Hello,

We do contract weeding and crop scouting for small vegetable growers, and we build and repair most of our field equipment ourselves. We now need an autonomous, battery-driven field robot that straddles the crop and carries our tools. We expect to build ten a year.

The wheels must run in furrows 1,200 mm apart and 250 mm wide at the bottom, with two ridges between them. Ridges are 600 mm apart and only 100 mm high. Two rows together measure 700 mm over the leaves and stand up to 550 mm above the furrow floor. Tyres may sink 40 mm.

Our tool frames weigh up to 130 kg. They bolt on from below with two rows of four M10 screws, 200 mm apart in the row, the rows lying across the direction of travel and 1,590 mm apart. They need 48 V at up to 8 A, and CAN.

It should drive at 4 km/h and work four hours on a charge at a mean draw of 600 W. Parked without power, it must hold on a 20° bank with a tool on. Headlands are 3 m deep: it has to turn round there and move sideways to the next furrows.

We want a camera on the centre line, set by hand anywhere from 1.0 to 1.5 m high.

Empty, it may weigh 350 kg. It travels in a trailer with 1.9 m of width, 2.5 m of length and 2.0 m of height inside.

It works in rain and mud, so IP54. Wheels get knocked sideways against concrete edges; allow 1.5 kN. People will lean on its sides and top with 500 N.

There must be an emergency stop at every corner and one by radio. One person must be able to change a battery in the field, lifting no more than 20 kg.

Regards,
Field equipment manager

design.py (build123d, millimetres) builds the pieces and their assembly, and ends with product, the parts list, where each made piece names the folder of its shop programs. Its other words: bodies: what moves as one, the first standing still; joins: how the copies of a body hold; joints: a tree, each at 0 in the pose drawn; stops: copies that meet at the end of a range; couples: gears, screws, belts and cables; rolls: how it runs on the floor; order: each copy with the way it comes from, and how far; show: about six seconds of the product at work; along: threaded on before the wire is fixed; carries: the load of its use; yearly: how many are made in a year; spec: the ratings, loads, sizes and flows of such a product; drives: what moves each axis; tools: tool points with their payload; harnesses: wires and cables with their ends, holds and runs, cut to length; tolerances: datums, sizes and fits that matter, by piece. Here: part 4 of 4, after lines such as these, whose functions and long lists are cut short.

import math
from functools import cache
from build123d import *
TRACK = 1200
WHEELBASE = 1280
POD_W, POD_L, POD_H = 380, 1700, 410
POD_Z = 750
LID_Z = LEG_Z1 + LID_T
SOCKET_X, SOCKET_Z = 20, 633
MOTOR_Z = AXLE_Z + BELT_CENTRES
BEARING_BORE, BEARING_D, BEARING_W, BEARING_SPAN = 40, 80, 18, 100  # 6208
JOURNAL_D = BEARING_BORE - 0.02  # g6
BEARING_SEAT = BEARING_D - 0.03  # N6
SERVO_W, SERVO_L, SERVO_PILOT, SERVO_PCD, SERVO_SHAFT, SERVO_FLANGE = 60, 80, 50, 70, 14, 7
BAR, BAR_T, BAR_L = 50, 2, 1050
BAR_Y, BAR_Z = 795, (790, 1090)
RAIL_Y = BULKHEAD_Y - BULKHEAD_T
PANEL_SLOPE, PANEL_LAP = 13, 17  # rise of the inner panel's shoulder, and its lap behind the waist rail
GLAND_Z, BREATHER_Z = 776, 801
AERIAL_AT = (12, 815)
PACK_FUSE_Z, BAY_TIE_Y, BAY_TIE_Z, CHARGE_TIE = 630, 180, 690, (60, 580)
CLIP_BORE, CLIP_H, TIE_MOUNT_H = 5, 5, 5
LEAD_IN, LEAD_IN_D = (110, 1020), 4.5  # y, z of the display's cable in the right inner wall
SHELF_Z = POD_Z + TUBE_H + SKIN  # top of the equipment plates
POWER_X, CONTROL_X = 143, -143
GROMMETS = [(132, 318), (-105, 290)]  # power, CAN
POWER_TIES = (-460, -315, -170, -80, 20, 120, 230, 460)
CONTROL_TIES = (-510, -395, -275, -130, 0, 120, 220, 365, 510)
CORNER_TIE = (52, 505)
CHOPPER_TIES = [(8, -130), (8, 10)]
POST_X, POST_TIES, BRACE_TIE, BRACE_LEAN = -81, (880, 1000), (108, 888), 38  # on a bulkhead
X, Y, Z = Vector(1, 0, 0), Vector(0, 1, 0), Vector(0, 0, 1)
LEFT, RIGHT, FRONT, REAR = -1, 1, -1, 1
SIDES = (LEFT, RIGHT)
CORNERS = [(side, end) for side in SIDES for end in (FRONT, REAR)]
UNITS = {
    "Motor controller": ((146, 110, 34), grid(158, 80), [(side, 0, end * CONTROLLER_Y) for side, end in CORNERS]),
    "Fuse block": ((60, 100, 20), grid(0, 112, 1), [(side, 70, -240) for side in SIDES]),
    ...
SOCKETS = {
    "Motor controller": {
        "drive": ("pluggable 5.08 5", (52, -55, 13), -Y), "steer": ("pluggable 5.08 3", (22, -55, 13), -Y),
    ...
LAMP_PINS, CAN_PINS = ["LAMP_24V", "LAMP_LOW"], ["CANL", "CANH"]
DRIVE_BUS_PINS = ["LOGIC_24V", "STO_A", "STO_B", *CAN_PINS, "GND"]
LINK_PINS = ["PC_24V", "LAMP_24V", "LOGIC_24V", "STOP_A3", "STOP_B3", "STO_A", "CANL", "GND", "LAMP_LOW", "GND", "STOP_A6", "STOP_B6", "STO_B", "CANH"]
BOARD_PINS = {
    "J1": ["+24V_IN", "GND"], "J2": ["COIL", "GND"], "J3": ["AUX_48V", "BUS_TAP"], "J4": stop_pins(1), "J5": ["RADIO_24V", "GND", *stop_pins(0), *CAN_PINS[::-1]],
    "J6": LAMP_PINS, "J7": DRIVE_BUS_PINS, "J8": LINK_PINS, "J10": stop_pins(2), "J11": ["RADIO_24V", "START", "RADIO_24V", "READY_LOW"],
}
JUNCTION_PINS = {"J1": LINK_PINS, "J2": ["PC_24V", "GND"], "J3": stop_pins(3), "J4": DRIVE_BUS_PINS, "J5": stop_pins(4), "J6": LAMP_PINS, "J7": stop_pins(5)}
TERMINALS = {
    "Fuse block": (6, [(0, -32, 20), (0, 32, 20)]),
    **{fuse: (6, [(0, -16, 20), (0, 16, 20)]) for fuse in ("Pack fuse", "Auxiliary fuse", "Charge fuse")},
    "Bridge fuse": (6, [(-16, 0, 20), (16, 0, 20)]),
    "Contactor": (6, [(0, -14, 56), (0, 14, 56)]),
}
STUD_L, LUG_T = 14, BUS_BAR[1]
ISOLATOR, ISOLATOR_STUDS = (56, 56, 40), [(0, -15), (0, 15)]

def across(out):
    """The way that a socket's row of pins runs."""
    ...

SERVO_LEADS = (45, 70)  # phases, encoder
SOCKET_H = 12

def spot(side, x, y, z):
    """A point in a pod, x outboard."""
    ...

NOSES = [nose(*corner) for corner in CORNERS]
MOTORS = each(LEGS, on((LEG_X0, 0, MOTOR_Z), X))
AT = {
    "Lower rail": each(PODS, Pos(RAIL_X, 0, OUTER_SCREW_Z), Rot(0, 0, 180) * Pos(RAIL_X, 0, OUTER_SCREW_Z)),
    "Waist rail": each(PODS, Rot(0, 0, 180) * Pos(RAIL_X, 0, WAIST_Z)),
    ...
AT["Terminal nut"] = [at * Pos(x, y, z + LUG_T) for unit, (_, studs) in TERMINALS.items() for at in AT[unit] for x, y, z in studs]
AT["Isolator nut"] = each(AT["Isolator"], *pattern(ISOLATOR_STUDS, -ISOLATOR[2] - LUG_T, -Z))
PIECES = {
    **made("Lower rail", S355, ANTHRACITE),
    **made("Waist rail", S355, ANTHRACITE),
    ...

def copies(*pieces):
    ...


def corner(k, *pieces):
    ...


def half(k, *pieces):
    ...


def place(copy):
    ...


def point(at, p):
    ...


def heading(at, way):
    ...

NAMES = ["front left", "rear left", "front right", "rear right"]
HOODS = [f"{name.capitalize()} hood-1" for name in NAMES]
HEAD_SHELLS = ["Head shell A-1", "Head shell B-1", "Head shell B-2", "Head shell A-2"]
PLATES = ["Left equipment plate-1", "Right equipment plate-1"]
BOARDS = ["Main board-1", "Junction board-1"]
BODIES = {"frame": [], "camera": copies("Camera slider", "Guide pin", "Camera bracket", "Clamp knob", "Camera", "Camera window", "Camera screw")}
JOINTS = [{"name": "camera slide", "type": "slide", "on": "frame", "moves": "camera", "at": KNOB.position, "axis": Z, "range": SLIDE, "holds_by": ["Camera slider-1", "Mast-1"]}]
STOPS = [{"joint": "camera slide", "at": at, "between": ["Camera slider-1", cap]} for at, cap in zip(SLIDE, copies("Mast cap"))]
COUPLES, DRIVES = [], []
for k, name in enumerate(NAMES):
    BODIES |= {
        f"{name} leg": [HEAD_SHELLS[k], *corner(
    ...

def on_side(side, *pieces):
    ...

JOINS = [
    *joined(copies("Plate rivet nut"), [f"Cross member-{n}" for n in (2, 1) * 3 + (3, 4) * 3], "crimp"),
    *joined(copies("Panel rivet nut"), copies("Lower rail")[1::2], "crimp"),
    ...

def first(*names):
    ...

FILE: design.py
def put(names, way, travel):
    return {"put": [names] if isinstance(names, str) else names, "from": way, "travel": travel}


def fit(names, travel=30, way=Z):
    """Steps that bring each copy in along its own axis."""
    ways = {}
    for name in names:
        ways.setdefault(tuple(round(v) for v in heading(place(name), way)), []).append(name)
    return [put(some, list(direction), travel) for direction, some in ways.items()]


def group(name, *steps):
    return {"group": name, "steps": list(steps)}


def frame_steps(k, side):
    of = lambda *pieces: half(k, *pieces)
    outer, inner = of("Lower rail")
    return group(
        f"frame {k + 1}", first(outer), put(of("Cross member"), X * -side, 40), put(of("Deck"), -Z, 40), put(inner, X * -side, 40),
        *[put(name, Y * end, 40) for name, end in zip(of("Bulkhead"), (FRONT, REAR))], put(of("Waist rail"), X * -side, 60), put(of("Bridge plate"), X * -side, 30),
        put(of("Clamp plate"), Z, 30),
        *fit(of("Hood rivet nut", "Panel rivet nut", "Plate rivet nut", "Bay rivet nut")), put(of("Stop block"), -Z, 40), *fit(of("Stop block screw"), 40),
        put(of("Bay gasket"), -Z, 20), *fit(of("Rail gasket")))


def corner_steps(k, side):
    of, name, out = lambda *pieces: corner(k, *pieces), NAMES[k], X * side
    lower, upper = zip(of("Bearing inner ring"), of("Bearing outer ring"))
    return [
        group(f"{name} leg weldment", first(*of("Head lid")), put(of("Stop pin"), Z, 30), put(of("Nut ring"), -Z, 30), put(HEAD_SHELLS[k], -Z, 30),
              put(of("Head wall"), heading(NOSES[k], Y), 30), put(of("Head frame"), -out, 30), put(of("Leg channel"), out, 90), put(of("Hub doubler"), out, 90),
              put(of("Leg foot"), -Z, 20)),
        group(f"{name} bearings", first(*of("Kingpin housing")), put(list(lower), -Z, 60), put(list(upper), Z, 40), put(of("Lip seal"), -Z, 40)),
        group(f"{name} steering drive", first(*of("Steering gearbox", "Steering gearbox output", "Steering gearbox input")), *fit(of("Gearbox key"), 60, X),
              put(of("Coupling"), -Z, 50), *fit(of("Coupling screw")[2:], 50),
              put(of("Gearbox bracket"), -Z, 100), *fit(of("Steering gearbox screw"), 100), put(of("Steering motor", "Steering rotor"), Z, 50), *fit(of("Steering motor screw"), 100)),
        group(f"{name} belt cover", first(*of("Belt cover")), *fit(of("Belt cover gasket"), 40)),
        group(f"{name} head cap", first(*of("Head cap")), *fit(of("Head cap gasket"), 50)),
        group(f"{name} corner", first(f"@{name} leg weldment"), *fit(of("Leg rivet nut")), put(of("Stop buffer"), Z, 30),
              put(of("Leg drain"), -Z, 20), put(of("Kingpin"), Z, 30), *fit(of("Kingpin screw"), 40),
              *fit(of("Leg power socket", "Leg signal socket")), {"put": of("Socket nut"), "path": [heading(NOSES[k], Y * 30), out * -240]},
              put(of("Hub gearbox", "Hub gearbox input", "Wheel hub"), -out, 60), *fit(of("Hub gearbox screw"), 90),
              put(of("Drive motor", "Drive rotor"), -out, 360), *fit(of("Motor washer"), 90), *fit(of("Motor screw"), 90),
              {"put": of("Pulley key"), "path": [heading(MOTORS[k], X * 8), out * 80]}, *fit(of("Motor pulley", "Wheel pulley"), 90),
              *fit(of("Pulley washer"), 60), *fit(of("Pulley screw"), 60),
              {"put": of("Toothed belt"), "in_place": "wound"},  # looped over both pulleys with the motor slid down, then tensioned
              put(f"@{name} belt cover", out, 50), put(f"@{name} head cap", -out, 60), *fit(of("Cover washer")), *fit(of("Cover screw")),
              put(f"@{name} bearings", Z, 200), put(of("Circlip"), Z, 50), *fit(of("Kingpin key"), 80, X),
              put(f"@{name} steering drive", Z, 100), *fit(of("Coupling screw")[:2], 80), *fit(of("Bracket screw"), 100)),
    ]


def bay_steps(k, side):
    of = lambda *pieces: half(k, *pieces)
    runners = [group(f"runner {k + 1}{letter}", first(runner), *fit([nut])) for letter, runner, nut in zip("ab", of("Tray runner"), of("Tray nut"))]
    return [
        *runners,
        group(f"bay wall {k + 1}", first(*of("Bay wall")), *fit(of("Hatch nut"))),
        group(f"bay {k + 1}", first(*of("Bay shell")), *fit(of("Fuse stud"), 30, -Z), *[put(f"@{runner['group']}", Z, 30) for runner in runners],
              put(f"@bay wall {k + 1}", X * side, 30), *fit(of("Bay end"), 30, Y), put(of("Bay drain"), -Z, 20),
              *fit(on_side(side, "Bay breather", "Charge socket"), 40), *fit(of("Port nut")[:2], 40), *fit(on_side(side, "Pack fuse", "Tie mount")), *fit(of("Fuse nut"))),
    ]


def battery_steps(k, side):
    """After the wiring: the isolator's leads are bolted on in front of the hatch, and it goes in behind its wall; then the pack slides in."""
    of = lambda *pieces: half(k, *pieces)
    return [
        group(f"isolator {k + 1}", first(*of("Isolator", "Isolator knob")), *fit(of("Isolator nut"))),
        {"put": [f"@isolator {k + 1}"], "path": [X * side * -40, Vector(0, -120, -60), X * side * 110]}, *fit(of("Port nut")[2:], 40),
        group(f"battery {k + 1}", first(*of("Battery tray")), put(of("Tray stud"), -Z, 30), *fit(of("Battery pad", "Battery buffer"), 40),
              *fit(of("Battery"), 40), *fit(of("Battery strap"), 220), *fit(of("Strap nut"), 200)),
        put(f"@battery {k + 1}", X * side, 400), *fit(of("Tray washer"), 20), *fit(of("Tray screw"), 20),
    ]


def electrics_steps(k, side):
    board = [put(on_side(side, "Board standoff"), -Z, 30), put(BOARDS[k], Z, 30), *fit(on_side(side, "Board screw"))]
    return group(f"electrics {k + 1}", first(PLATES[k]), *fit(on_side(side, "Unit nut")), *board, *fit(half(k, "Plate grommet")),
                 *fit(on_side(side, *UNITS), 80), *fit(on_side(side, "Unit screw"), 80), *fit(on_side(side, "Bus bar")))


def hood_steps(k, side, end):
    of, n = lambda *pieces: half(k // 2, *pieces), k + 1
    if end == FRONT:
        steps = [put(of("Front hood end"), -Y, 30), put(of("Lamp gasket"), Y, 30), put(of("Lamp"), Y, 40), *fit(of("Lamp bezel")), *fit(of("Bezel screw"))]
    else:
        steps = [put(of("Rear hood end"), Y, 30), put(of("Lap packer"), -Y, 40), put(of("Lap strip"), -Y, 40), put(of("Seam seal"), -Y, 40),
                 *fit(of("Stub aerial")), *fit(of("Aerial nut"))]
    steps += [put(corner(k, "Stop button", "Stop mushroom"), Z, 50), *fit([f"Button nut-{n}"], 40)]
    spacers, screws = ([name for name in copies(piece) if place(name).position.Y * end > 0] for piece in ("Roof spacer", "Roof screw"))
    steps += {
        (LEFT, FRONT): [],
        (LEFT, REAR): [put("Start button-1", Z, 30), *fit(["Button nut-5"])],
        (RIGHT, FRONT): [*fit(spacers), put("@antenna", Z, 30), put("Keyboard-1", Z, 30), *fit(screws, 40)],
        (RIGHT, REAR): [*fit(spacers), put("Display-1", Z, 30), *fit(screws, 40)],
    }[side, end]
    return group(f"{NAMES[k]} hood", first(HOODS[k]), *fit(corner(k, "Hood rest"), 30, X), *steps)

ORDER = [
    *[frame_steps(k, side) for k, side in enumerate(SIDES)],
    first("@frame 1"), put(copies("Front crossbar", "Upper front crossbar", "Rear crossbar", "Upper rear crossbar"), X, 150), put("@frame 2", X, 150),
    *fit(copies("Crossbar dowel"), 30, -Z), *fit(copies("Crossbar clamp"), 90), *fit(copies("Clamp screw"), 100), *fit(copies("Tube bush")),
    *fit(copies("Mast sleeve"), 60), *fit(copies("Crossbar rivet nut", "Tool nut", "Green plate pad")),
    put("Green plate-1", -Y, 80), *fit(copies("Green plate screw", "Type plate")),
    *[step for k, (side, _) in enumerate(CORNERS) for step in (*corner_steps(k, side), put(f"@{NAMES[k]} corner", -Z, 420))],
    *fit(copies("Housing screw"), 40),
    *fit(copies("Nose floor"), 150, -Y), *fit(copies("Nose screw"), 14),
    *fit(copies("Power gland", "Signal gland", "Antenna gland", "Nose breather", "Tool power socket", "Tool data socket")), *fit(copies("Gland nut", "Breather nut"), 20),
    *[step for k, side in enumerate(SIDES) for step in (
        *bay_steps(k, side), put(f"@bay {k + 1}", -Z, 60), electrics_steps(k, side), {"put": [f"@electrics {k + 1}"], "path": [Z * 12, X * side * 400]})],
    *fit(copies("Cable clip")), *fit(copies("Bay screw", "Plate screw")),
    *fit(copies("Terminal nut"), 40), *[step for k, side in enumerate(SIDES) for step in battery_steps(k, side)],
    *[step for k, side in enumerate(SIDES) for step in (
        group(f"panel {k + 1}", first(*half(k, "Inner panel")), *fit(half(k, "Panel seal"))), {"put": [f"@panel {k + 1}"], "path": [Z * -(PANEL_LAP + 1), X * side * -42, Z * -150]})],
    *fit(copies("Panel screw")),
    *[put(corner(k, "Rim", "Tyre"), X * -side, 200) for k, (side, _) in enumerate(CORNERS)], *fit(copies("Wheel nut"), 120),
    group("antenna", first("Antenna plate-1"), *fit(copies("Antenna plate nut")), put("Antenna-1", Z, 30), *fit(["Antenna bolt-1"])),
    *[step for k in (1, 3, 0, 2) for step in (hood_steps(k, *CORNERS[k]), put(f"@{NAMES[k]} hood", Z, 450))], *fit(copies("Hood screw")), put("Hood grommet-1", -X, 20),
    group("camera", first("Camera-1", "Camera window-1"), put("Camera bracket-1", -Z, 20), *fit(["Camera screw-1"])),
    group("mast", first("Mast-1"), put(copies("Slot nut", "Camera slider"), -Z, 750), *fit(copies("Mast cap")), *fit(copies("Mast cap screw"))),
    put("@mast", -Y, 40), *fit(copies("Mast washer")), *fit(copies("Mast screw"), 90), *fit(["Guide pin-1"]), put("@camera", -Y, 40), *fit(["Clamp knob-1"], 60),
    *[step for k, side in enumerate(SIDES) for step in (
        group(f"hatch {k + 1}", first(*half(k, "Hatch")), *[put(half(k, piece), X * -side, 20) for piece in ("Hatch spacer", "Hatch gasket")]), put(f"@hatch {k + 1}", X * side, 40))],
    *fit(copies("Hatch screw")),
]


# ---------------------------------------------------------------- wiring
# Rails
#   PACK, FUSED 48 V, 25 A   each 35 Ah pack has a 40 A fuse and an isolator in its bay; its BMS closes on to the other pack only within 1 V of it
#   MAIN        48 V, 50 A   the packs' leads meet on the contactor's stud, so no wire lies behind both fuses. The charge socket, fused 20 A, is dead
#                            with the isolators off; charging ends at 53.3 V, which leaves room for braking
#   BUS_48V     48 V, 48 A   behind the contactor, precharged by K3 through a 3 A outlet. The bus bar feeds the left fuse block, a 40 A fuse the right one.
#                            A 20 A outlet for each corner's controller: 12 A driving, 17 A steering too, 30 A for seconds; 10 A for the implement;
#                            15 A for the chopper, which takes 660 W of braking when the packs are full or cold
#   AUX_48V     48 V, 5 A    auxiliary fuse: converter and precharge
#   +24V        24 V, 5 A    converter, to the main board; fused there for computer 3 A, lamps 2 A, controllers' logic 1 A, contactor coil 1 A,
#                            radio and stop chains 0.5 A. Controllers and encoders stay on in a stop, and do not load the precharge
#   +5V         5 V          logic from U1; encoders from the controllers; camera, receiver, inertial unit and keyboard over USB
# Each corner's controller
#   drive motor and its brake   "drive" plug, drive cable, M17 socket, motor leads
#   Hall sensors and encoder    "drive_encoder" plug, encoder cable, M12 socket, encoder leads
#   steering motor, encoder     "steer" and "steer_encoder" plugs, the motor's own cables; the encoder keeps the angle without power
# Main board; what is in the right pod hangs on the junction board, at the end of the link cable from J8
#   radio stop J5, stop buttons and charge socket J4, J10, J8, in two chains: A switches the plus of K1, B the minus of K2. Each relay feeds its own
#   safe torque off line J7, J8, and both in series the contactor coil J2: the bus is cut and the brakes close, even while the motors generate downhill
#   lamps J6, J8; start button J11; computer supply J8; CAN to controllers, packs, radio and computer J7, J5, J8. Nothing has a fan.
# No rail is tied to the frame. Where two wires share a ring terminal, its barrel is of their summed size.
def socket(copy, name, **more):
    plug, at, out = SOCKETS[copy.rpartition("-")[0]][name]
    where = place(copy)
    return {"on": copy, "by": plug, "at": point(where, at), "out": heading(where, out), "row": heading(where, across(out)), **more}


def end_on(copy, by, at, out, **more):
    return {"on": copy, "by": by, "at": point(place(copy), at), "out": heading(place(copy), out), **more}


def lug(copy, toward, out, lift=0, **more):
    """A ring terminal on the unit's stud that lies furthest that way."""
    unit, where = copy.rpartition("-")[0], place(copy)
    studs, way = (TERMINALS[unit][1], Z) if unit in TERMINALS else ([(*p, -ISOLATOR[2]) for p in ISOLATOR_STUDS], -Z)
    at, axis = max((point(where, stud) for stud in studs), key=toward.dot), heading(where, way)
    return {"on": copy, "by": "ring M6", "at": at + axis * lift, "out": out.normalized(), "row": axis, **more}


def header(ref, k=0):
    return {"board": BOARDS[k], "ref": ref, "keyed": "sleeve marked with the header's number"}


def tie(copy, at, along=Y):
    return {"tie": copy, "at": at, "along": along}


def mounted_tie(n):
    where = AT["Tie mount"][n - 1]
    return tie(f"Tie mount-{n}", point(where, Z * (TIE_MOUNT_H + 7)), heading(where, Y))


def clip(n):
    where = AT["Cable clip"][n - 1]
    return {"by": f"Cable clip-{n}", "at": point(where, Z * CLIP_H), "along": heading(where, Y)}


def cable(kind, d, start, end, nets, colours, amps, pins=None):
    """A cable whose cores go from pin to like pin, unless pins lists the pairs."""
    pins = pins or [(n + 1, n + 1) for n in range(len(nets))]
    return {"kind": kind, "d": d, "from": start, "to": end, "cores": [[net, str(a), str(b), colour, load] for net, (a, b), colour, load in zip(nets, pins, colours, amps)]}


def in_pod(side, *points):
    return [spot(side, *p) for p in points]


def braided(*via):
    return {"via": list(via), "cover": "braid"}


def trunk(letter, ys):
    """A run along a row of tie bridges."""
    return [f"{letter}0", *[item for n in range(1, len(ys)) for item in (ys[n] - ys[n - 1] + 1, f"{letter}{n}")]]


PHASES, PHASE_COLOURS = ["U", "V", "W", "BRAKE+", "BRAKE-"], ["brown", "black", "grey", "red", "blue"]
DRIVE_AMPS = [9, 9, 9, 0.5, 0.5]
FEEDBACK = ["+5V", "0V", "HALL_U", "HALL_V", "HALL_W", "A", "B", "INDEX"]
BISS = ["+5V", "0V", "CLOCK+", "CLOCK-", "DATA+", "DATA-"]
DIN_COLOURS = ["white", "brown", "green", "yellow", "grey", "pink", "blue", "red"]  # DIN 47100
LOOP = [(-300, 745), (-365, 640), (-320, 545), (-230, 565), (-170, 625)]  # y, z ahead of a leg
LAID = "Plate screw-12"  # the step after which the pods are wired; the terminal nuts follow


def corner_harnesses(k):
    name, n = NAMES[k].capitalize(), k + 1
    at, way = lambda *p: point(NOSES[k], p), lambda v: heading(NOSES[k], v)
    controller, motor, plate, tie_y = f"Motor controller-{n}", f"Drive motor-{n}", PLATES[k // 2], WHEELBASE / 2 - CORNER_TIE[1]
    outboard = -CORNERS[k][0] * CORNERS[k][1]

    def leg_cable(title, s, plug, kind, coupler, stub, loop, made_up):
        """From the controller round the kingpin and out of a gland; a loop takes up the steering."""
        x, gland = s * SOCKET_X, f"{kind.capitalize()} gland-{n}"
        return {
            "name": f"{name} {title}", "after": LAID,
            "ends": {"ctl": socket(controller, plug, fitted_in_place=True, keyed="marked sleeve"), "leg": end_on(f"Leg {kind} socket-{n}", coupler, Z * SOCKET_H, Z)},
            "holds": {"tie": tie(plate, at(s * CORNER_TIE[0], tie_y, SHELF_Z + made_up["d"] / 2 + 1)), "gland": {"by": gland, "at": point(place(gland), Z * 15), "along": way(-Y)}},
            "runs": [["ctl", stub, "tie", 380, at(s * 68, 0, 803), at(s * 30, -128, 778), "gland", loop, *[at(x, y, z) for y, z in LOOP], "leg"]],
            "cables": [made_up],
        }

    def inside_head(s, z):
        """From a socket's back along the motor to its rear face."""
        return [at(s * SOCKET_X - outboard * 14, -45 - 2 * s, SOCKET_Z + z / 4), at(outboard * -62, -48, MOTOR_Z + z), at(outboard * -88, -26, MOTOR_Z + z)]

    steering = {"steer": (SERVO_LEADS[0], 15), "steer_encoder": (SERVO_LEADS[1], -15)}
    return [
        leg_cable("drive cable", 1, "drive", "power", "M17 5", 56, 830, cable("5x1.5 robot cable", 8.8, "ctl", "leg", PHASES, PHASE_COLOURS, DRIVE_AMPS)),
        leg_cable("encoder cable", -1, "drive_encoder", "signal", "M12 8", 59, 770, cable("8x0.14 screened robot cable", 5.4, "ctl", "leg", FEEDBACK, DIN_COLOURS, [0.1] * 8)),
        {
            "name": f"{name} motor leads", "after": motor,
            "ends": {"leg": end_on(f"Leg power socket-{n}", "lead", Z * -11, -Z), "motor": socket(motor, "phases", fitted_in_place=True), "brake": socket(motor, "brake", fitted_in_place=True)},
            "holds": {"fork": {"at": at(outboard * -70, -48, MOTOR_Z + 12), "along": way(X * -outboard)}},
            "runs": [["leg", 80 + SOCKET_X * outboard, inside_head(1, 12)[0], "fork"], ["fork", 75, inside_head(1, 22)[2], "motor"], ["fork", 80, inside_head(1, 2)[2], "brake"]],
            "wires": [[net, f"leg.{pin + 1}", f"motor.{pin + 1}" if pin < 3 else f"brake.{pin - 2}", f"{1.5 if pin < 3 else 0.5} mm2 silicone {colour}", amps]
                      for pin, (net, colour, amps) in enumerate(zip(PHASES, PHASE_COLOURS, DRIVE_AMPS))],
        },
        {
            "name": f"{name} encoder leads", "after": motor,
            "ends": {"leg": end_on(f"Leg signal socket-{n}", "lead", Z * -11, -Z), "motor": socket(motor, "encoder", fitted_in_place=True)},
            "runs": [["leg", 162 - SOCKET_X * outboard, *inside_head(-1, -24), "motor"]],
            "cables": [cable("8x0.14 cable", 4.9, "leg", "motor", FEEDBACK, DIN_COLOURS, [0.1] * 8)],
        },
        {
            "name": f"{name} steering", "after": LAID,
            "ends": {
                **{plug: socket(controller, plug, keyed="marked sleeve") for plug in steering},
                **{f"{plug}_lead": end_on(f"Steering motor-{n}", "lead", (0, SERVO_W / 2 + 6, z), Y) for plug, (z, _) in steering.items()},
            },
            "holds": {"tie": tie(plate, at(0, tie_y, SHELF_Z + 5.5))},
            "runs": [
                ["steer", 63, "tie"], ["steer_encoder", 58, "tie"],
                *[["tie", 321 + z, at(x, 88, 860), at(x, 84, 1006 + z), f"{plug}_lead"] for plug, (z, x) in steering.items()],
            ],
            "cables": [
                cable("3x0.75 cable", 5.7, "steer", "steer_lead", PHASES[:3], PHASE_COLOURS, [4.5] * 3),
                cable("6x0.14 screened twisted pair cable", 5.4, "steer_encoder", "steer_encoder_lead", BISS, DIN_COLOURS, [0.1] * 6),
            ],
        },
    ]


def power_harness():
    """From each pack round its bay and up, along the outer edge of both equipment plates, and across inside the upper front crossbar.

    The isolators' leads hang in loops that reach out of the hatch.
    """
    ends, holds, runs, wires = {}, {}, [], []
    for k, (side, s) in enumerate(zip(SIDES, "lr")):
        n, out, at = k + 1, X * side, lambda *p: spot(side, *p)
        isolator, block = f"Isolator-{n}", f"Fuse block-{n}"
        ends |= {
            f"{s}_pack": socket(f"Battery-{n}", "power", fitted_in_place=True, after=f"Tray screw-{2 * n}"),
            f"{s}_fuse_in": lug(f"Pack fuse-{n}", Y, Y), f"{s}_fuse_out": lug(f"Pack fuse-{n}", -Y, Z),
            f"{s}_isolator_in": lug(isolator, Y, -Z, after=isolator), f"{s}_isolator_out": lug(isolator, -Y, -Z, after=isolator),
            f"{s}_minus": lug(block, -Y, out), f"{s}_link": lug(block, -Y, out - Y, LUG_T / 2),
            f"{s}_outlet": socket(block, "rear"), f"{s}_rear": socket(f"Motor controller-{2 * n}", "power"),
        }
        holds |= {f"{s}{m}": tie(PLATES[k], at(POWER_X, y, SHELF_Z + (10 if -200 < y < 200 else 8))) for m, y in enumerate(POWER_TIES[:-1])}
        holds |= {f"{s}_wall": mounted_tie(2 * n - 1), f"{s}_end": mounted_tie(2 * n), f"{s}_bay": {"at": at(*GROMMETS[0], POD_Z), "along": Z}}
        holds[f"{s}_brace"] = tie(f"Bulkhead-{2 * n - 1}", at(BRACE_TIE[0], 8 - RAIL_Y, BRACE_TIE[1]), Z.rotate(Axis.Y, -side * BRACE_LEAN))
        runs += [
            trunk(s, POWER_TIES[:-1]),
            [f"{s}_pack", 175, at(-105, 88, 612), f"{s}_fuse_in"], [f"{s}_pack", 230, f"{s}_wall"], [f"{s}_fuse_out", 235, f"{s}_wall"],
            [f"{s}_wall", 295, at(-140, 305, BAY_TIE_Z), f"{s}_end"], [f"{s}_end", 155, f"{s}_bay"],
            [f"{s}_end", 300, at(60, 334, 640), at(105, 326, 570), f"{s}_isolator_in"], [f"{s}_isolator_out", 275, at(118, 284, 590), at(98, 296, 660), f"{s}_bay"],
            braided(f"{s}_bay", 310, at(*GROMMETS[0], 815), at(136, 270, 862), at(146, 190, 835), f"{s}5"),
            [f"{s}6", 200, at(105, 272, 812), at(30, 275, 812), f"{s}_rear"],
            [f"{s}2", 90, f"{s}_outlet"], [f"{s}2", 140, f"{s}_minus"], [f"{s}0", 200, f"{s}_link"],
            braided(f"{s}0", 360, at(145, -600, 815), at(148, -720, 828), f"{s}_brace"),
        ]
        wires += [
            [f"PACK_{s.upper()}", f"{s}_pack.1", f"{s}_fuse_in.1", "10 mm2 silicone red", 25], ["GND", f"{s}_pack.2", f"{s}_minus.1", "10 mm2 silicone black", 25],
            [f"FUSED_{s.upper()}", f"{s}_fuse_out.1", f"{s}_isolator_in.1", "10 mm2 silicone red", 25], ["MAIN", f"{s}_isolator_out.1", f"{s}_main.1", "10 mm2 silicone red", 25],
            [f"REAR_{s.upper()}", f"{s}_outlet.1", f"{s}_rear.1", "AWG12 silicone orange", 12], ["GND", f"{s}_outlet.2", f"{s}_rear.2", "AWG12 silicone black", 12],
        ]
    ends |= {
        "l_main": lug("Auxiliary fuse-1", -Y, -X), "aux_out": lug("Auxiliary fuse-1", Y, -X), "converter": socket("Converter-1", "in"),
        "r_main": lug("Charge fuse-1", -Y, X), "r_onward": lug("Charge fuse-1", -Y, X - Y, LUG_T / 2), "contactor": lug("Contactor-1", Y, -X),
        "charge": end_on("Charge socket-1", "lead", (4, 0, -22), -Z, pitch=6, row=Y), "charge_in": lug("Charge fuse-1", Y, X),
        "bridge": lug("Bridge fuse-1", -X, -X - Y), "r_plus": lug("Fuse block-2", Y, X),
        "tool_outlet": socket("Fuse block-1", "tool", keyed="marked sleeve"), "tool": end_on("Tool power socket-1", "lead", Z * -16, -Z),
    }
    holds["l7"] = tie(PLATES[0], spot(LEFT, POWER_X, POWER_TIES[-1], SHELF_Z + 4))
    holds["r_charge"] = mounted_tie(5)
    into_bar = [(62, -757, 925), (20, -768, 945), (0, -797, 1000), (-10, -797, 1060), (-70, -BAR_Y, 1084), (-300, -BAR_Y, 1078), (-560, -BAR_Y, 1076)]
    runs += [
        ["r_bay", 185, "r_charge", 160, "charge"],
        ["r5", 82, "charge_in"], ["r5", 110, "r_main"], ["r3", 145, "r_onward"], ["r1", 145, "r_plus"],
        ["l5", 80, "converter"], ["l5", 85, "aux_out"], ["l5", 110, "l_main"], ["l3", 125, "contactor"], ["l2", 58, "bridge"],
        ["l2", 70, "tool_outlet"], ["l6", 245, spot(LEFT, 162, 318, 808), "l7", 430, *in_pod(LEFT, (125, 620, 803), (50, 740, 802), (4, 795, BREATHER_Z)), "tool"],
        braided("l_brace", 1720, *in_pod(LEFT, *into_bar), *in_pod(RIGHT, *into_bar[::-1]), "r_brace"),
    ]
    wires += [
        ["MAIN", "r_onward.1", "contactor.1", "10 mm2 silicone red", 25], ["BUS_R", "bridge.1", "r_plus.1", "10 mm2 silicone orange", 24],
        ["GND", "l_link.1", "r_link.1", "10 mm2 silicone black", 25],
        ["CHARGE", "charge.1", "charge_in.1", "6 mm2 silicone red", 15], ["GND", "charge.2", "r_minus.1", "6 mm2 silicone black", 15],
        ["AUX_48V", "aux_out.1", "converter.1", "1.5 mm2 red", 2], ["GND", "converter.2", "l_minus.1", "1.5 mm2 black", 2],
        ["TOOL_48V", "tool_outlet.1", "tool.1", "1.5 mm2 orange", 8], ["GND", "tool_outlet.2", "tool.2", "1.5 mm2 black", 8],
    ]
    return {"name": "Power", "after": LAID, "ends": ends, "holds": holds, "runs": runs, "wires": wires}


def control_harness():
    """Stop chains, lamps and CAN along the inner edge of both plates; one link cable crosses inside the upper rear crossbar.

    Lamps, buttons and aerials have slack, so that a hood lifts far enough for a hand to unplug them.
    """
    ends = {
        "start": socket("Start button-1", "io", keyed="green sleeve"), "pc": socket("Computer-1", "power"), "pc_can": socket("Computer-1", "can"),
        "pc_tool": socket("Computer-1", "tool", keyed="marked sleeve"), "tool": end_on("Tool data socket-1", "lead", Z * -16, -Z),
        "pilot": end_on("Charge socket-1", "lead", (-6, 0, -22), -Z),
    }
    holds, runs = {"bay": clip(5)}, []
    drops = [  # header, its tie, length
        [("J4", 3, 140), ("J6", 3, 200), ("J10", 5, 215), ("J11", 5, 185), ("J7", 5, 140), ("J8", 4, 250)],
        [("J6", 2, 165), ("J5", 2, 170), ("J4", 2, 150), ("J3", 3, 185), ("J2", 3, 180), ("J1", 3, 220), ("J7", 2, 165)],
    ]
    for k, (side, s) in enumerate(zip(SIDES, "lr")):
        at = lambda *p: spot(side, *p)
        ends |= {f"{s}_pack": socket(f"Battery-{k + 1}", "can", after=f"Tray screw-{2 * k + 2}"), f"{s}_lamp": socket(f"Lamp-{k + 1}", "io")}
        ends |= {f"{s}_{ref}": header(ref, k) for ref, _, _ in drops[k]}
        ends |= {f"{s}_radio": socket(("Radio receiver-1", "Router-1")[k], "aerial"), f"{s}_aerial": socket(f"Stub aerial-{k + 1}", "coax")}
        holds |= {f"{s}{m}": tie(PLATES[k], at(CONTROL_X, y, SHELF_Z + (6.5 if y < 100 and side == LEFT or y < -300 else 9.5))) for m, y in enumerate(CONTROL_TIES)}
        runs += [
            trunk(s, CONTROL_TIES), *[[f"{s}{m}", length, f"{s}_{ref}"] for ref, m, length in drops[k]],
            [f"{s}_pack", 535, at(-60, 150, 600), at(-95, 270, 660), at(*GROMMETS[1], 790), at(-115, 268, 832), f"{s}6"],
            [f"{s}_front0", 260, at(-60, -745, 935), at(-15, -715, 940), at(22, -712, 905), at(5, -755, 892), f"{s}_lamp"],
            [f"{s}_rear1", 395, at(-55, 742, 1045), at(-5, 738, 985), at(55, 752, 1020), at(40, 812, 1050), at(*AERIAL_AT, 1100), f"{s}_aerial"],
        ]
        for n, end, e, last, branch in ((2 * k + 1, FRONT, "front", 0, 2), (2 * k + 2, REAR, "rear", 8, 6)):
            ends |= {f"can{n}": socket(f"Motor controller-{n}", "can"), f"stop{n}": socket(f"Stop button-{n}", "io", keyed="red sleeve")}
            holds |= {f"{s}_{e}{m}": tie(f"Bulkhead-{n}", at(POST_X, end * (RAIL_Y - 8 + 2 * m), z), Z) for m, z in enumerate(POST_TIES)}
            runs += [
                [f"{s}{branch}", 240, at(-115, CONTROL_TIES[branch] + end * 45, 845), at(-50, end * 290, 850), f"can{n}"],
                braided(f"{s}{last}", 300, at(-125, end * 640, 818), at(-85, end * 730, 838), f"{s}_{e}0", POST_TIES[1] - POST_TIES[0] + 1, f"{s}_{e}1"),
                [f"{s}_{e}1", 340, at(-62, end * 748, 1050), at(-35, end * 740, 990), at(-5, end * 715, 970), at(2, end * 697, 1030), f"stop{n}"],
            ]
    into_bar = [(-62, 755, 935), (-15, 772, 968), (15, 797, 1020), (-12, 797, 1070), (-75, BAR_Y, 1078), (-300, BAR_Y, 1074)]
    runs += [
        ["r4", 160, "pc"], ["r6", 125, "pc_can"], ["r7", 180, "pc_tool"],
        ["r8", 375, *in_pod(RIGHT, (-112, 620, 800), (-45, 735, 800), (-4, 790, BREATHER_Z)), "tool"],
        ["pilot", 295, *in_pod(RIGHT, (20, 325, 480)), "bay", 350, *in_pod(RIGHT, (-85, 305, 690), (*GROMMETS[1], 790), (-115, 268, 832)), "r6"],
        ["l_rear1", 420, *in_pod(LEFT, (-80, 720, 1040), (-90, 650, 980), (-70, 580, 975)), "start"],
        ["l3", 190, *in_pod(LEFT, (-130, -185, 865), (-80, -210, 890)), "l_radio"], ["r4", 320, *in_pod(RIGHT, (-125, -45, 860), (20, -45, 885)), "r_radio"],
        braided("l_rear0", 1675, *in_pod(LEFT, *into_bar), *in_pod(RIGHT, *into_bar[::-1]), "r_rear0"),
    ]
    pins = {f"{s}_{ref}": nets for s, board in zip("lr", (BOARD_PINS, JUNCTION_PINS)) for ref, nets in board.items()}
    buttons = [("l_J4", "stop1"), ("l_J10", "stop2"), ("r_J3", "stop4"), ("r_J5", "stop3"), ("r_J7", "pilot"), ("l_J11", "start")]
    drive_bus = [("l_J7", 1, "can2"), ("can2", 7, "can1"), ("r_J4", 1, "can3"), ("can3", 7, "can4")]  # from, its first pin, to
    bus_ends = [("can1", 10, "l_pack"), ("can4", 10, "pc_can"), ("pc_can", 3, "r_pack")]
    cables = [
        cable("14x0.5 twisted pair cable", 10, "l_J8", "r_J1", LINK_PINS, [*DIN_COLOURS, "black", "violet", "grey-pink", "red-blue", "white-green", "brown-green"],
              [1.7, 0.42, 0.3, 0.02, 0.02, 0.02, 0.05] * 2),
        cable("2x0.25 twisted pair cable", 4, "pc_tool", "tool", [f"TOOL_{net}" for net in CAN_PINS], ["green", "yellow"], [0.05] * 2),
        *[cable("4x0.25 cable", 4.8, a, b, pins[a], DIN_COLOURS, [0.02] * 4) for a, b in buttons],
        *[cable("2x0.5 cable", 5, a, b, pins[a], ["brown", "blue"], [amps] * 2) for a, b, amps in (("l_J6", "l_lamp", 0.42), ("r_J6", "r_lamp", 0.42), ("r_J2", "pc", 1.7))],
        *[cable("6x0.25 twisted pair cable", 5.8, a, b, DRIVE_BUS_PINS, ["brown", "grey", "pink", "green", "yellow", "white"], [0.3, 0.02, 0.02, 0.05, 0.05, 0.3],
                [(pin + n, 1 + n) for n in range(6)]) for a, pin, b in drive_bus],
        *[cable("2x0.25 twisted pair cable", 4, a, b, CAN_PINS, ["green", "yellow"], [0.05] * 2, [(pin, 1), (pin + 1, 2)]) for a, pin, b in bus_ends],
        *[{"kind": "coax", "d": 2.8, "from": f"{s}_radio", "to": f"{s}_aerial"} for s in "lr"],
    ]
    return {"name": "Control", "after": LAID, "ends": ends, "holds": holds, "runs": runs, "cables": cables}


def jumper(name, a, b, nets, size, amps, *way, **holds):
    """Wires from pin to like pin between neighbours on an equipment plate."""
    wires = [[net, f"a.{pin + 1}", f"b.{pin + 1}", f"{size} {colour}", amps] for pin, (net, colour) in enumerate(zip(nets, ["red", "black", *DIN_COLOURS]))]
    return {"name": name, "after": LAID, "ends": {"a": a, "b": b}, "holds": holds, "runs": [{"via": ["a", *way, "b"], "cover": "twisted"}], "wires": wires}


def patch(name, kind, d, a, b, *way, after=LAID, **holds):
    """A ready-made cable."""
    return {"name": name, "after": after, "ends": {"a": a, "b": b}, "holds": holds, "runs": [["a", *way, "b"]], "cables": [{"kind": kind, "d": d, "from": "a", "to": "b", "amps": 0.6}]}


HARNESSES = [
    *[harness for k in range(len(CORNERS)) for harness in corner_harnesses(k)],
    power_harness(),
    control_harness(),
    *[jumper(f"{NAMES[2 * k].capitalize()} supply", socket(f"Fuse block-{k + 1}", "front"), socket(f"Motor controller-{2 * k + 1}", "power"), [f"FRONT_{s}", "GND"], "AWG12 silicone", 12, 95)
      for k, s in enumerate("LR")],
    jumper("Board supply", socket("Converter-1", "out"), header("J1"), BOARD_PINS["J1"], "1.5 mm2", 3.8, 165, spot(LEFT, -5, 125, 835)),
    jumper("Contactor coil", header("J2"), socket("Contactor-1", "coil"), BOARD_PINS["J2"], "0.5 mm2", 0.25, 70),
    jumper("Radio", header("J5"), socket("Radio receiver-1", "io"), BOARD_PINS["J5"], "0.5 mm2", 0.1, 205, *in_pod(LEFT, (-108, -125, 862), (-115, -195, 830))),
    jumper("Chopper", socket("Fuse block-1", "chopper", keyed="marked sleeve"), socket("Brake chopper-1", "bus"), ["CHOPPER", "GND"], "2.5 mm2 silicone", 12,
           110, "t0", 141, "t1", 135, **{f"t{m}": tie(PLATES[0], spot(LEFT, *at, SHELF_Z + 5)) for m, at in enumerate(CHOPPER_TIES)}),
    {
        "name": "Contactor feed", "after": LAID,
        "ends": {"aux": lug("Auxiliary fuse-1", -Y, X, LUG_T / 2), "contactor": lug("Contactor-1", Y, X + Y, LUG_T / 2)},
        "runs": [["aux", 105, spot(LEFT, 28, 25, 842), "contactor"]],
        "wires": [["MAIN", "aux.1", "contactor.1", "10 mm2 silicone red", 25]],
    },
    {
        "name": "Precharge", "after": LAID,
        "ends": {"J3": header("J3"), "aux": lug("Auxiliary fuse-1", Y, X, LUG_T / 2), "bus": socket("Fuse block-1", "precharge")},
        "runs": [["J3", 240, spot(LEFT, -5, -55, 868), spot(LEFT, 8, 45, 845), "aux"], ["J3", 170, spot(LEFT, -5, -125, 860), "bus"]],
        "wires": [["AUX_48V", "aux.1", "J3.1", "0.75 mm2 red", 1.6], ["BUS_TAP", "J3.2", "bus.1", "0.75 mm2 orange", 1.6]],
    },
    patch("Receiver lead", "USB cable", 4, socket("Computer-1", "receiver"), socket("Satellite receiver-1", "usb"), 90),
    patch("Inertial lead", "USB cable", 4, socket("Computer-1", "inertial"), socket("Inertial unit-1", "usb"), 90),
    patch("Network lead", "Cat6", 4, socket("Computer-1", "lan"), socket("Router-1", "lan"), 75),
    patch("Display lead", "USB cable", LEAD_IN_D, socket("Computer-1", "display"), socket("Display-1", "host", after="Hood grommet-1"),
          290, *in_pod(RIGHT, (-60, 50, 880), (-120, 95, 990)), "wall", 260, *in_pod(RIGHT, (-245, 135, 1070), (-245, 175, 1160)),
          wall={"by": "Hood grommet-1", "at": point(place("Hood grommet-1"), Z), "along": -X, "after": "Hood grommet-1"}),
    patch("Keyboard lead", "USB cable", 4, socket("Keyboard-1", "usb"), socket("Display-1", "keyboard"), 190, *in_pod(RIGHT, (-245, 60, 1186)), after="Clamp knob-1"),
    patch("Camera lead", "USB cable", 5, socket("Camera-1", "usb"), socket("Display-1", "camera"), 1145,
          (-139, -860, 1356), (-77, -758, 1118), (20, -755, 920), (134, -755, 836), (270, -755, 960), "bar", 1020, *in_pod(RIGHT, (-215, -600, 1110), (-215, -100, 1120), (-250, 100, 1160)),
          after="Clamp knob-1", bar=clip(1)),
    patch("Antenna lead", "coax", 5, socket("Satellite receiver-1", "antenna", fitted_in_place=True), socket("Antenna-1", "coax"),
          123, "c2", 141, "c3", 141, "c4", 385, *in_pod(RIGHT, (-90, -640, 830), (-25, -760, 810)), "gland", 910,
          *in_pod(RIGHT, (10, -915, 850), (22, -905, 980), (45, -885, 1130), (48, -840, 1172), (30, -720, 1168), (5, -600, 1186)),
          c2=clip(2), c3=clip(3), c4=clip(4), gland={"by": "Antenna gland-1", "at": point(place("Antenna gland-1"), Z * 14), "along": -Y}),
]


# ---------------------------------------------------------------- product
def steered(front, rear):
    return {f"{name} steering": front if end == FRONT else rear for name, (_, end) in zip(NAMES, CORNERS)}


SPIN = math.degrees(math.atan2(WHEELBASE, TRACK))  # steering angle for a turn on the spot
BEARING_MIDDLES = (BEARING_W / 2, BEARING_SPAN + BEARING_W / 2)

product = {
    "name": "Straddling field crop robot",
    "yearly": 10,
    "pieces": PIECES,
    "bodies": BODIES,
    "joins": JOINS,
    "joints": JOINTS,
    "stops": STOPS,
    "couples": COUPLES,
    "drives": DRIVES,
    "rolls": {"along": -Y, "wheels": [[f"{name} wheel", tyre] for name, tyre in zip(NAMES, copies("Tyre"))]},
    # No implement is fitted; its 130 kg are bolted to the tool nuts under both lower crossbars, and plugged in at the pods' rear ends.
    "tools": [{"on": bar, "at": [0, end * BAR_Y, BAR_Z[0] - BAR / 2], "payload_kg": 65} for bar, end in (("Front crossbar-1", FRONT), ("Rear crossbar-1", REAR))],
    "carries": [{"on": ["Front crossbar-1", "Rear crossbar-1"], "newtons": 1300}],
    "tolerances": {  # bands about the sizes as drawn, which lie within g6 and N6
        "Kingpin": {"features": [{"at": [0, JOURNAL_D / 2, POD_Z - LID_Z + z], "size": "js6", "ra": 0.8} for z in BEARING_MIDDLES]},
        "Kingpin housing": {"features": [{"at": [0, BEARING_SEAT / 2, z], "size": "JS6", "ra": 1.6} for z in BEARING_MIDDLES]},
    },
    "harnesses": HARNESSES,
    "order": ORDER,
    "show": [
        {"move": {"camera slide": -200}, "light": True, "seconds": 0.8},
        {"move": {"roll": 1500}, "seconds": 2},
        {"move": steered(90, 90), "seconds": 1.2},
        {"move": {f"{name} steering": SPIN * side * end for name, (side, end) in zip(NAMES, CORNERS)}, "seconds": 1.6},
        {"move": steered(0, 0) | {"camera slide": 0}, "seconds": 0.8},
        {"move": {"roll": 0}, "seconds": 2},
    ],
    "spec": {
        "grams": 270000,
        "size": [TRACK + POD_W, None, 1710],
        "volts": 48, "watts": 600, "run_hours": 4, "use": "vehicle, outdoor",
        "ip": 54,  # covers lap downward on sponge seals, and the boards are varnished; the pods' ends and the bays drain
    },
}
